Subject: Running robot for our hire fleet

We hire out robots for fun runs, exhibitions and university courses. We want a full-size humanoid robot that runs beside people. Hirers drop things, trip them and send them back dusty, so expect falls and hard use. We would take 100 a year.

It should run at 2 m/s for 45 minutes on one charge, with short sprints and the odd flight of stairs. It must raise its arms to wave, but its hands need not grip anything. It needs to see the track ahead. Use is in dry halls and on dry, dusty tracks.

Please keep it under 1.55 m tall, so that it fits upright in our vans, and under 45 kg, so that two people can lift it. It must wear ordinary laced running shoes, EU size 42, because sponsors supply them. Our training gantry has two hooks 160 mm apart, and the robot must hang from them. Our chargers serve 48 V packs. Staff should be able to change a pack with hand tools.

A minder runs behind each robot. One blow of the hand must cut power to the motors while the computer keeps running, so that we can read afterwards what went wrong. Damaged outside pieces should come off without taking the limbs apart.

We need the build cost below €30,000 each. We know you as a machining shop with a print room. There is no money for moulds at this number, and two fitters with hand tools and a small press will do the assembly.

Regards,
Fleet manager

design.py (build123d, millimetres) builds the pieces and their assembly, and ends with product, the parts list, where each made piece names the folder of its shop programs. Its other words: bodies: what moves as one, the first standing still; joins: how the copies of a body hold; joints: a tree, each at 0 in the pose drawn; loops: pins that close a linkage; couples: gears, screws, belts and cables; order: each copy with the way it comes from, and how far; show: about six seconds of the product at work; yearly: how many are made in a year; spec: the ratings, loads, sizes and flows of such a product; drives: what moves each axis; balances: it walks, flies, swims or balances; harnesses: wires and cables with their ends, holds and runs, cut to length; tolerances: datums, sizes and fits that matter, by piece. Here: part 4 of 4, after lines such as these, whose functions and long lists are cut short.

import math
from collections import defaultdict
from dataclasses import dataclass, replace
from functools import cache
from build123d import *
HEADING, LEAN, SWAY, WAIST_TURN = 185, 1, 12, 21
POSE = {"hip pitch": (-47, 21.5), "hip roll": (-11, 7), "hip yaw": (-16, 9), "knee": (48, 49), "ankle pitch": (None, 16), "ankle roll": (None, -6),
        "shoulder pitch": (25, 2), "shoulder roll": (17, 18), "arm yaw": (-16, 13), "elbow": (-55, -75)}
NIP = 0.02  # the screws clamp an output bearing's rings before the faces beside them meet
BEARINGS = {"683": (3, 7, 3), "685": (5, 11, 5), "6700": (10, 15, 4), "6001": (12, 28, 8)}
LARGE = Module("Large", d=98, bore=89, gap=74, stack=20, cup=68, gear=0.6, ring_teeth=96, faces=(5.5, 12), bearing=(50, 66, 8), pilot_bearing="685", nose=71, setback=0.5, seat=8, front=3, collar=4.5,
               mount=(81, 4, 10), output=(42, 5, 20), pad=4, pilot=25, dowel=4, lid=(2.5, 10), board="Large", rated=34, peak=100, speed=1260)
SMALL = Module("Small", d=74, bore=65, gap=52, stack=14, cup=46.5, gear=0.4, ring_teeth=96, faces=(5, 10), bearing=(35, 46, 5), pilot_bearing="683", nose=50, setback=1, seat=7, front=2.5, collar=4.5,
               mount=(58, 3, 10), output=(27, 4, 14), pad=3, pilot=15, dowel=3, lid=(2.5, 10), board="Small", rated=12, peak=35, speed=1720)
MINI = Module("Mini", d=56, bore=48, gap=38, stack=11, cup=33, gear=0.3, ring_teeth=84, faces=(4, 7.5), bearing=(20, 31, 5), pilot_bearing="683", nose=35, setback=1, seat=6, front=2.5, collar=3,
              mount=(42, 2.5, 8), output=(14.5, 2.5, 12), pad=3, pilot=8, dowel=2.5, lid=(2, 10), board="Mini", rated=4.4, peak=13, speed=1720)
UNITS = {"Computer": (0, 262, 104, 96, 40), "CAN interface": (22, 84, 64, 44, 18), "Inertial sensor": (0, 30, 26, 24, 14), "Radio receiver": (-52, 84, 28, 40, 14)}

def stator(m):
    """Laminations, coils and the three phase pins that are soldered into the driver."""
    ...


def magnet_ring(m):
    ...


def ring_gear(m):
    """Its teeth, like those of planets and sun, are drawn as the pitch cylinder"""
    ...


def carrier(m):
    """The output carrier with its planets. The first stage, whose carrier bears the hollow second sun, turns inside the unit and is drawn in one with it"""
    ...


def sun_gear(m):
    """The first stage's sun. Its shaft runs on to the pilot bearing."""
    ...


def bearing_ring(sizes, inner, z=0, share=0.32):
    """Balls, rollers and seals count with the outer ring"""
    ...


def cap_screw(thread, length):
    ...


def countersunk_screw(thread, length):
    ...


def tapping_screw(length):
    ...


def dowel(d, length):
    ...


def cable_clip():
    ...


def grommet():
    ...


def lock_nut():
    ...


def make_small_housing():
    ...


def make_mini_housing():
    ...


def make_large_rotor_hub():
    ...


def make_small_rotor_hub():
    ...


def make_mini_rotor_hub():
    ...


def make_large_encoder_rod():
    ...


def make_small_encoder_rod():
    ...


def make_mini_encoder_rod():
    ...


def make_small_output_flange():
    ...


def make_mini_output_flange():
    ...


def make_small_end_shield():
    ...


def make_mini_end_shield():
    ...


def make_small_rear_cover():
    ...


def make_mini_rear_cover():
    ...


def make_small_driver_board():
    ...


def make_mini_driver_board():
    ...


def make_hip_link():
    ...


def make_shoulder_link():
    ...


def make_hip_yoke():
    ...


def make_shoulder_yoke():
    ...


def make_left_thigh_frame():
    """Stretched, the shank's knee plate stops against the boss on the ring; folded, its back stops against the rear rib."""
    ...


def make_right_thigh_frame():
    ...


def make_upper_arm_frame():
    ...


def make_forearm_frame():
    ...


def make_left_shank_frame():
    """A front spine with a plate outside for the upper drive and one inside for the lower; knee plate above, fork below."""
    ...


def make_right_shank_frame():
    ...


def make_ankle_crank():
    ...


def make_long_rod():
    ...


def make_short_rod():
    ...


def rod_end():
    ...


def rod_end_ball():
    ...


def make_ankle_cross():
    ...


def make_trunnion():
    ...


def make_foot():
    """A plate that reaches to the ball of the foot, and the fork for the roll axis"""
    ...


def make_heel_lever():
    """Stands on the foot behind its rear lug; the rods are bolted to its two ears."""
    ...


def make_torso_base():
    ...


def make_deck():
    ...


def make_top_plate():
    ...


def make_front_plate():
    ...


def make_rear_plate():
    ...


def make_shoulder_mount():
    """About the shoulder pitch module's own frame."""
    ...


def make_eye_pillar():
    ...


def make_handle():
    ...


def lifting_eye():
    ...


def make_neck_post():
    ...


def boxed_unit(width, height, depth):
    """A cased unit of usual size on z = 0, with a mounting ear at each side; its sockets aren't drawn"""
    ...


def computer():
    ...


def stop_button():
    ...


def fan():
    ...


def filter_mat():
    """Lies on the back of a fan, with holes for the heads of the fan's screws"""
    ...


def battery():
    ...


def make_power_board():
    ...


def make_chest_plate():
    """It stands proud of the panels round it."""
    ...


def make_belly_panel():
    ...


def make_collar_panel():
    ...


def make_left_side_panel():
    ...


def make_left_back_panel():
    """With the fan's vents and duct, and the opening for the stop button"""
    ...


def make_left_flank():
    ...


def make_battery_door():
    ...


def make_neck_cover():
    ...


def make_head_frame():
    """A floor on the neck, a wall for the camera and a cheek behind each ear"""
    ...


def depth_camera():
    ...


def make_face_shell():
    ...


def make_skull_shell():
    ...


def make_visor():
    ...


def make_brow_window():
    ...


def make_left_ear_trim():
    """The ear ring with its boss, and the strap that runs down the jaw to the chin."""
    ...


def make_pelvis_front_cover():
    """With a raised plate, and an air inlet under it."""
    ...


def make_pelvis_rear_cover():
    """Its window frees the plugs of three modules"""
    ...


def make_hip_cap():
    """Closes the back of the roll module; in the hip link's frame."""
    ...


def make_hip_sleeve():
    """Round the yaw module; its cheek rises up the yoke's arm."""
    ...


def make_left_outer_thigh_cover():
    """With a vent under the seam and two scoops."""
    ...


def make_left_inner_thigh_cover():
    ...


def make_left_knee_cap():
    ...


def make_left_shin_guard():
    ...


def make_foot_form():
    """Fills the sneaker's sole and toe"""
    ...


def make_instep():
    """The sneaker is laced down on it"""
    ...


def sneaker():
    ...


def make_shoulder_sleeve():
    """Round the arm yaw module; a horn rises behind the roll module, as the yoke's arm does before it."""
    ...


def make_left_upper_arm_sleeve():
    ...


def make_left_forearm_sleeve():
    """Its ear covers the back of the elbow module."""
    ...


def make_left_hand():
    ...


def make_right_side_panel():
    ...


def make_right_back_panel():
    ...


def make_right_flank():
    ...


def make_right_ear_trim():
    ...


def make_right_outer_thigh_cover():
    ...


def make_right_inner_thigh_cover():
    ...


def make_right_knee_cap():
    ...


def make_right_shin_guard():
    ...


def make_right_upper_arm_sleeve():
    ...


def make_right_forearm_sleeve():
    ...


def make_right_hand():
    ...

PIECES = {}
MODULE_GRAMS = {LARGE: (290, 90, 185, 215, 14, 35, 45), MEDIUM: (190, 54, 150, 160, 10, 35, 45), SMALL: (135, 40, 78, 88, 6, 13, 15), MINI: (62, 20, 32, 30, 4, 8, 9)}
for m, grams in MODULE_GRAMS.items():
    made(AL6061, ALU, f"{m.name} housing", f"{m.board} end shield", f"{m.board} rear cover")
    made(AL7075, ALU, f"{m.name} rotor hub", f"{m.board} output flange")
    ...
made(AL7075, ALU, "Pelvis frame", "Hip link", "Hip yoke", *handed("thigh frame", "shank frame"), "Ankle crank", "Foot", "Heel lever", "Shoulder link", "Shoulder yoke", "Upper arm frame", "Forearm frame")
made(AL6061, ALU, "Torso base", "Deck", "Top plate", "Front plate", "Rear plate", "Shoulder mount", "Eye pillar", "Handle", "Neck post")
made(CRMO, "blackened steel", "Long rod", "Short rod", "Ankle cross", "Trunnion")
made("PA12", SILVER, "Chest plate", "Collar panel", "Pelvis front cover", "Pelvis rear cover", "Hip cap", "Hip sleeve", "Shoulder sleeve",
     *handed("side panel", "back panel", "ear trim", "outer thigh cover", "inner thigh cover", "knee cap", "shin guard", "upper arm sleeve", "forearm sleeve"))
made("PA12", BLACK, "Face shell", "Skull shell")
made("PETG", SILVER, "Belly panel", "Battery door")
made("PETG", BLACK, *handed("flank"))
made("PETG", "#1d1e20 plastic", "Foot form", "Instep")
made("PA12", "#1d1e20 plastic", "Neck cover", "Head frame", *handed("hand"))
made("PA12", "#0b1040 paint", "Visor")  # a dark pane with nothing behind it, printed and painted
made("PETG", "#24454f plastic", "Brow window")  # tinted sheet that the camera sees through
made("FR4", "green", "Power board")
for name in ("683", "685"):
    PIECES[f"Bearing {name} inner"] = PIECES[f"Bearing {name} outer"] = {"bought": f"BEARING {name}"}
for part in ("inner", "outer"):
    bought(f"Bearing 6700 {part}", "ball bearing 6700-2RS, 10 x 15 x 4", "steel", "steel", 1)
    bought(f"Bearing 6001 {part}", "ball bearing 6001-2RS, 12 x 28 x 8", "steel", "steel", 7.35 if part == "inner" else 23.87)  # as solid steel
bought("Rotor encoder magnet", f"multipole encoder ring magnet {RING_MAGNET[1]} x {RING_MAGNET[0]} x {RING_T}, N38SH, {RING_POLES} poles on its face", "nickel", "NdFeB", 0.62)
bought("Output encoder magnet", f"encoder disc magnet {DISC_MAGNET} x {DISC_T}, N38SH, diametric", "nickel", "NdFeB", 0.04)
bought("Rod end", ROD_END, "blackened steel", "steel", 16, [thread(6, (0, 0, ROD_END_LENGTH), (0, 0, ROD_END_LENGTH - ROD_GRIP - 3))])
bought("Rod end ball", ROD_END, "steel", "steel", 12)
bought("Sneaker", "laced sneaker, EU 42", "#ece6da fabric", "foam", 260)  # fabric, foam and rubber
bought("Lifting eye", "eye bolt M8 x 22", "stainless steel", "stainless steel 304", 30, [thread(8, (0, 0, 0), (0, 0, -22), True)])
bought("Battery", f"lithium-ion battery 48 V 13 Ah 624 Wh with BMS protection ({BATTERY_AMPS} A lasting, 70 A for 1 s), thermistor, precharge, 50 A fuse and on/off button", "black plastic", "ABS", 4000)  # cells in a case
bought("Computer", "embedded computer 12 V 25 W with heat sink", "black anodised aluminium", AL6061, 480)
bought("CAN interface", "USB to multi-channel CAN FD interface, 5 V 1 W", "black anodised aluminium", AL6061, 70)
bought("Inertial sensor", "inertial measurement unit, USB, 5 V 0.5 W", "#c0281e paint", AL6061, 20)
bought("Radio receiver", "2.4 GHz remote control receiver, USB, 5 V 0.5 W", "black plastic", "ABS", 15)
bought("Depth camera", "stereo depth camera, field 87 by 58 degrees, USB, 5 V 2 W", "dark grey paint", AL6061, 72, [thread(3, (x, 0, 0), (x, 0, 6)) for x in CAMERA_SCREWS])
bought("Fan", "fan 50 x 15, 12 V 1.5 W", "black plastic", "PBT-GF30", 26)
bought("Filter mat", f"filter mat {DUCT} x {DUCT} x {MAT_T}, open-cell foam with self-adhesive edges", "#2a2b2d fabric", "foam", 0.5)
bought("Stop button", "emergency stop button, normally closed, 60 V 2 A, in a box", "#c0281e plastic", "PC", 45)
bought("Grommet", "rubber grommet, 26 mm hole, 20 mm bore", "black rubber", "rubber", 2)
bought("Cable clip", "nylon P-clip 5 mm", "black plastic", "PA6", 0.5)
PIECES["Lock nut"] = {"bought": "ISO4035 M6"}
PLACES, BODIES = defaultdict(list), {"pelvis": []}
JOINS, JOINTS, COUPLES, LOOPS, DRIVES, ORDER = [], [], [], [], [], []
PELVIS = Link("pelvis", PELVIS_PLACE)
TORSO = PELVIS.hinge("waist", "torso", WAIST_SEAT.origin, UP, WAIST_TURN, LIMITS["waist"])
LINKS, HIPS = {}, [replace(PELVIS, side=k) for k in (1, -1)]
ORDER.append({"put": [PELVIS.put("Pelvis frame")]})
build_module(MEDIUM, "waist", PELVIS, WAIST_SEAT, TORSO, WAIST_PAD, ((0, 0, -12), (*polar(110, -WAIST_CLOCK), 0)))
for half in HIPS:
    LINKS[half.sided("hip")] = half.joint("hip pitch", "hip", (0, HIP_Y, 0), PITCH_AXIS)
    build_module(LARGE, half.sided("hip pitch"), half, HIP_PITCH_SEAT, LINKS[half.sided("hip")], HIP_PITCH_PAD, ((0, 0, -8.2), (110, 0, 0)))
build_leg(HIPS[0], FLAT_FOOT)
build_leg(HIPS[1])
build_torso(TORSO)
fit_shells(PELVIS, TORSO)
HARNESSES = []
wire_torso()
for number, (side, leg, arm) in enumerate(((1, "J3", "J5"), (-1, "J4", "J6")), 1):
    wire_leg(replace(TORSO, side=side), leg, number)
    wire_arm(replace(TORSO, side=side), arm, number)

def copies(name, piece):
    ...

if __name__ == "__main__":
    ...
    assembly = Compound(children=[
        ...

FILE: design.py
        *copies("Large ring gear", ring_gear(LARGE)),  # Large ring gear
        *copies("Large planet carrier", carrier(LARGE)),  # Large planet carrier
        *copies("Large sun gear", sun_gear(LARGE)),  # Large sun gear
        *copies("Large stator", stator(LARGE)),  # Large stator
        *copies("Large rotor hub", make_large_rotor_hub()),  # Large rotor hub
        *copies("Large rotor", magnet_ring(LARGE)),  # Large rotor
        *copies("Large encoder rod", make_large_encoder_rod()),  # Large encoder rod
        *copies("Hip link", make_hip_link()),  # Hip link
        *copies("Cap screw M5x20, thread lock", cap_screw(5, 20)),  # Cap screw M5x20, thread lock
        *copies("Hip cap", make_hip_cap()),  # Hip cap
        *copies("Cap screw M3x8, thread lock", cap_screw(3, 8)),  # Cap screw M3x8, thread lock
        *copies("Hip yoke", make_hip_yoke()),  # Hip yoke
        *copies("Hip sleeve", make_hip_sleeve()),  # Hip sleeve
        *copies("Left thigh frame", make_left_thigh_frame()),  # Left thigh frame
        *copies("Cap screw M5x25, thread lock", cap_screw(5, 25)),  # Cap screw M5x25, thread lock
        *copies("Left shank frame", make_left_shank_frame()),  # Left shank frame
        *copies("Foot", make_foot()),  # Foot
        *copies("Ankle cross", make_ankle_cross()),  # Ankle cross
        *copies("Bearing 6001 outer", bearing_ring(BEARINGS["6001"], False)),  # Bearing 6001 outer
        *copies("Bearing 6001 inner", bearing_ring(BEARINGS["6001"], True)),  # Bearing 6001 inner
        *copies("Trunnion", make_trunnion()),  # Trunnion
        *copies("Countersunk screw M6x25, thread lock", countersunk_screw(6, 25)),  # Countersunk screw M6x25, thread lock
        *copies("Heel lever", make_heel_lever()),  # Heel lever
        *copies("Cap screw M5x16, thread lock", cap_screw(5, 16)),  # Cap screw M5x16, thread lock
        *copies("Foot form", make_foot_form()),  # Foot form
        *copies("Cap screw M4x12, thread lock", cap_screw(4, 12)),  # Cap screw M4x12, thread lock
        *copies("Instep", make_instep()),  # Instep
        *copies("Small housing", make_small_housing()),  # Small housing
        *copies("Small output bearing outer", bearing_ring(SMALL.bearing, False, SMALL.z_bearing, 0.5)),  # Small output bearing outer
        *copies("Small output bearing inner", bearing_ring(SMALL.bearing, True, SMALL.z_bearing, 0.5)),  # Small output bearing inner
        *copies("Small ring gear", ring_gear(SMALL)),  # Small ring gear
        *copies("Small planet carrier", carrier(SMALL)),  # Small planet carrier
        *copies("Small sun gear", sun_gear(SMALL)),  # Small sun gear
        *copies("Bearing 683 outer", bearing_ring(BEARINGS["683"], False)),  # Bearing 683 outer
        *copies("Bearing 683 inner", bearing_ring(BEARINGS["683"], True)),  # Bearing 683 inner
        *copies("Small output flange", make_small_output_flange()),  # Small output flange
        *copies("Small stator", stator(SMALL)),  # Small stator
        *copies("Small rotor hub", make_small_rotor_hub()),  # Small rotor hub
        *copies("Small rotor", magnet_ring(SMALL)),  # Small rotor
        *copies("Small end shield", make_small_end_shield()),  # Small end shield
        *copies("Small encoder rod", make_small_encoder_rod()),  # Small encoder rod
        *copies("Small driver board", make_small_driver_board()),  # Small driver board
        *copies("Small rear cover", make_small_rear_cover()),  # Small rear cover
        *copies("Cap screw M3x10, thread lock", cap_screw(3, 10)),  # Cap screw M3x10, thread lock
        *copies("Dowel 3x12", dowel(3, 12)),  # Dowel 3x12
        *copies("Ankle crank", make_ankle_crank()),  # Ankle crank
        *copies("Cap screw M4x14, thread lock", cap_screw(4, 14)),  # Cap screw M4x14, thread lock
        *copies("Long rod", make_long_rod()),  # Long rod
        *copies("Rod end ball", rod_end_ball()),  # Rod end ball
        *copies("Lock nut", lock_nut()),  # Lock nut
        *copies("Rod end", rod_end()),  # Rod end
        *copies("Cap screw M6x25, thread lock", cap_screw(6, 25)),  # Cap screw M6x25, thread lock
        *copies("Short rod", make_short_rod()),  # Short rod
        *copies("Right thigh frame", make_right_thigh_frame()),  # Right thigh frame
        *copies("Right shank frame", make_right_shank_frame()),  # Right shank frame
        *copies("Torso base", make_torso_base()),  # Torso base
        *copies("Front plate", make_front_plate()),  # Front plate
        *copies("Deck", make_deck()),  # Deck
        *copies("Power board", make_power_board()),  # Power board
        *copies("Top plate", make_top_plate()),  # Top plate
        *copies("Eye pillar", make_eye_pillar()),  # Eye pillar
        *copies("Cap screw M8x20, thread lock", cap_screw(8, 20)),  # Cap screw M8x20, thread lock
        *copies("Shoulder mount", make_shoulder_mount()),  # Shoulder mount
        *copies("Rear plate", make_rear_plate()),  # Rear plate
        *copies("Computer", computer()),  # Computer
        *copies("Cap screw M3x8, nylon patch", cap_screw(3, 8)),  # Cap screw M3x8, nylon patch
        *copies("CAN interface", boxed_unit(*UNITS["CAN interface"][2:])),  # CAN interface
        *copies("Inertial sensor", boxed_unit(*UNITS["Inertial sensor"][2:])),  # Inertial sensor
        *copies("Radio receiver", boxed_unit(*UNITS["Radio receiver"][2:])),  # Radio receiver
        *copies("Fan", fan()),  # Fan
        *copies("Cap screw M3x20, thread lock", cap_screw(3, 20)),  # Cap screw M3x20, thread lock
        *copies("Stop button", stop_button()),  # Stop button
        *copies("Neck post", make_neck_post()),  # Neck post
        *copies("Neck cover", make_neck_cover()),  # Neck cover
        *copies("Head frame", make_head_frame()),  # Head frame
        *copies("Depth camera", depth_camera()),  # Depth camera
        *copies("Cap screw M3x12, thread lock", cap_screw(3, 12)),  # Cap screw M3x12, thread lock
        *copies("Left flank", make_left_flank()),  # Left flank
        *copies("Left side panel", make_left_side_panel()),  # Left side panel
        *copies("Tapping screw 2.9x9.5", tapping_screw(9.5)),  # Tapping screw 2.9x9.5
        *copies("Grommet", grommet()),  # Grommet
        *copies("Shoulder link", make_shoulder_link()),  # Shoulder link
        *copies("Shoulder yoke", make_shoulder_yoke()),  # Shoulder yoke
        *copies("Mini housing", make_mini_housing()),  # Mini housing
        *copies("Mini output bearing outer", bearing_ring(MINI.bearing, False, MINI.z_bearing, 0.5)),  # Mini output bearing outer
        *copies("Mini output bearing inner", bearing_ring(MINI.bearing, True, MINI.z_bearing, 0.5)),  # Mini output bearing inner
        *copies("Mini ring gear", ring_gear(MINI)),  # Mini ring gear
        *copies("Mini planet carrier", carrier(MINI)),  # Mini planet carrier
        *copies("Mini sun gear", sun_gear(MINI)),  # Mini sun gear
        *copies("Mini output flange", make_mini_output_flange()),  # Mini output flange
        *copies("Mini stator", stator(MINI)),  # Mini stator
        *copies("Mini rotor hub", make_mini_rotor_hub()),  # Mini rotor hub
        *copies("Mini rotor", magnet_ring(MINI)),  # Mini rotor
        *copies("Mini end shield", make_mini_end_shield()),  # Mini end shield
        *copies("Mini encoder rod", make_mini_encoder_rod()),  # Mini encoder rod
        *copies("Mini driver board", make_mini_driver_board()),  # Mini driver board
        *copies("Mini rear cover", make_mini_rear_cover()),  # Mini rear cover
        *copies("Cap screw M2x10, thread lock", cap_screw(2, 10)),  # Cap screw M2x10, thread lock
        *copies("Cap screw M2.5x8, thread lock", cap_screw(2.5, 8)),  # Cap screw M2.5x8, thread lock
        *copies("Dowel 2.5x12", dowel(2.5, 12)),  # Dowel 2.5x12
        *copies("Shoulder sleeve", make_shoulder_sleeve()),  # Shoulder sleeve
        *copies("Upper arm frame", make_upper_arm_frame()),  # Upper arm frame
        *copies("Left upper arm sleeve", make_left_upper_arm_sleeve()),  # Left upper arm sleeve
        *copies("Cap screw M2.5x16, thread lock", cap_screw(2.5, 16)),  # Cap screw M2.5x16, thread lock
        *copies("Forearm frame", make_forearm_frame()),  # Forearm frame
        *copies("Cap screw M2.5x12, thread lock", cap_screw(2.5, 12)),  # Cap screw M2.5x12, thread lock
        *copies("Left forearm sleeve", make_left_forearm_sleeve()),  # Left forearm sleeve
        *copies("Left hand", make_left_hand()),  # Left hand
        *copies("Right flank", make_right_flank()),  # Right flank
        *copies("Right side panel", make_right_side_panel()),  # Right side panel
        *copies("Right upper arm sleeve", make_right_upper_arm_sleeve()),  # Right upper arm sleeve
        *copies("Right forearm sleeve", make_right_forearm_sleeve()),  # Right forearm sleeve
        *copies("Right hand", make_right_hand()),  # Right hand
        *copies("Battery", battery()),  # Battery
        *copies("Cap screw M4x10, nylon patch", cap_screw(4, 10)),  # Cap screw M4x10, nylon patch
        *copies("Face shell", make_face_shell()),  # Face shell
        *copies("Skull shell", make_skull_shell()),  # Skull shell
        *copies("Visor", make_visor()),  # Visor
        *copies("Brow window", make_brow_window()),  # Brow window
        *copies("Belly panel", make_belly_panel()),  # Belly panel
        *copies("Tapping screw 2.9x13", tapping_screw(13)),  # Tapping screw 2.9x13
        *copies("Chest plate", make_chest_plate()),  # Chest plate
        *copies("Collar panel", make_collar_panel()),  # Collar panel
        *copies("Left ear trim", make_left_ear_trim()),  # Left ear trim
        *copies("Tapping screw 2.9x19", tapping_screw(19)),  # Tapping screw 2.9x19
        *copies("Left back panel", make_left_back_panel()),  # Left back panel
        *copies("Filter mat", filter_mat()),  # Filter mat
        *copies("Cable clip", cable_clip()),  # Cable clip
        *copies("Left knee cap", make_left_knee_cap()),  # Left knee cap
        *copies("Left outer thigh cover", make_left_outer_thigh_cover()),  # Left outer thigh cover
        *copies("Left inner thigh cover", make_left_inner_thigh_cover()),  # Left inner thigh cover
        *copies("Left shin guard", make_left_shin_guard()),  # Left shin guard
        *copies("Sneaker", sneaker()),  # Sneaker
        *copies("Right ear trim", make_right_ear_trim()),  # Right ear trim
        *copies("Right back panel", make_right_back_panel()),  # Right back panel
        *copies("Right knee cap", make_right_knee_cap()),  # Right knee cap
        *copies("Right outer thigh cover", make_right_outer_thigh_cover()),  # Right outer thigh cover
        *copies("Right inner thigh cover", make_right_inner_thigh_cover()),  # Right inner thigh cover
        *copies("Right shin guard", make_right_shin_guard()),  # Right shin guard
        *copies("Pelvis front cover", make_pelvis_front_cover()),  # Pelvis front cover
        *copies("Pelvis rear cover", make_pelvis_rear_cover()),  # Pelvis rear cover
        *copies("Handle", make_handle()),  # Handle
        *copies("Lifting eye", lifting_eye()),  # Lifting eye
        *copies("Battery door", make_battery_door()),  # Battery door
    ])

OTHER_STRIDE = {"waist": -2 * WAIST_TURN, **{f"{side} {name}": POSE[name][1 - k] - POSE[name][k] for name in POSE if "ankle" not in name for k, side in enumerate(("left", "right"))},
                "left outer ankle drive": 20, "left inner ankle drive": 12, "right outer ankle drive": -16, "right inner ankle drive": -16}
STRIDE = dict.fromkeys(OTHER_STRIDE, 0)
PASSING = {name: angle / 2 for name, angle in OTHER_STRIDE.items()}
RIGHT_SWING = {**PASSING, "right hip pitch": -60, "right knee": 52, "left knee": -18}
LEFT_SWING = {**PASSING, "left hip pitch": 10, "left knee": 52, "right knee": -18}
CHEER = {**STRIDE, "left shoulder pitch": -150, "right shoulder pitch": -130, "left shoulder roll": 15, "right shoulder roll": 15, "left elbow": 25, "right elbow": 45}

# The seats of the output bearings; each shoulder is held to its nip, so that no ring is loose.
TOLERANCES = {}
for m in MODULE_GRAMS:
    middle = -m.LIP - m.bearing[2] / 2
    for name, datum, seat, shoulder, fit in ((f"{m.name} housing", (m.mount[0] / 2, 0, m.z_wall), m.bearing[1] / 2, m.race + 1.5, "H7"),
                                             (f"{m.board} output flange", (-m.output[0] / 2, 0, m.z_flange), m.bearing[0] / 2, m.race - 1.5, "h7")):
        TOLERANCES[name] = {"general": "ISO 2768-fH", "datums": [datum, (seat, 0, middle)],
                            "features": [{"at": (seat, 0, middle), "size": fit}, {"at": (shoulder, 0, -m.LIP - NIP), "place": NIP}]}

product = {
    "name": "Running humanoid robot",
    "yearly": 100,
    "balances": True,
    "pieces": PIECES,
    "bodies": BODIES,
    "joins": JOINS,
    "joints": JOINTS,
    "loops": LOOPS,
    "couples": COUPLES,
    "drives": DRIVES,
    "order": ORDER,
    "harnesses": HARNESSES,
    "tolerances": TOLERANCES,
    "show": [*({"move": pose, "seconds": 0.5} for pose in (RIGHT_SWING, OTHER_STRIDE, LEFT_SWING, STRIDE) * 2), {"move": CHEER, "seconds": 1}, {"move": STRIDE, "seconds": 1}],
    "spec": {"grams": 38000, "volts": 48, "watts": 600, "run_hours": 0.75},
}
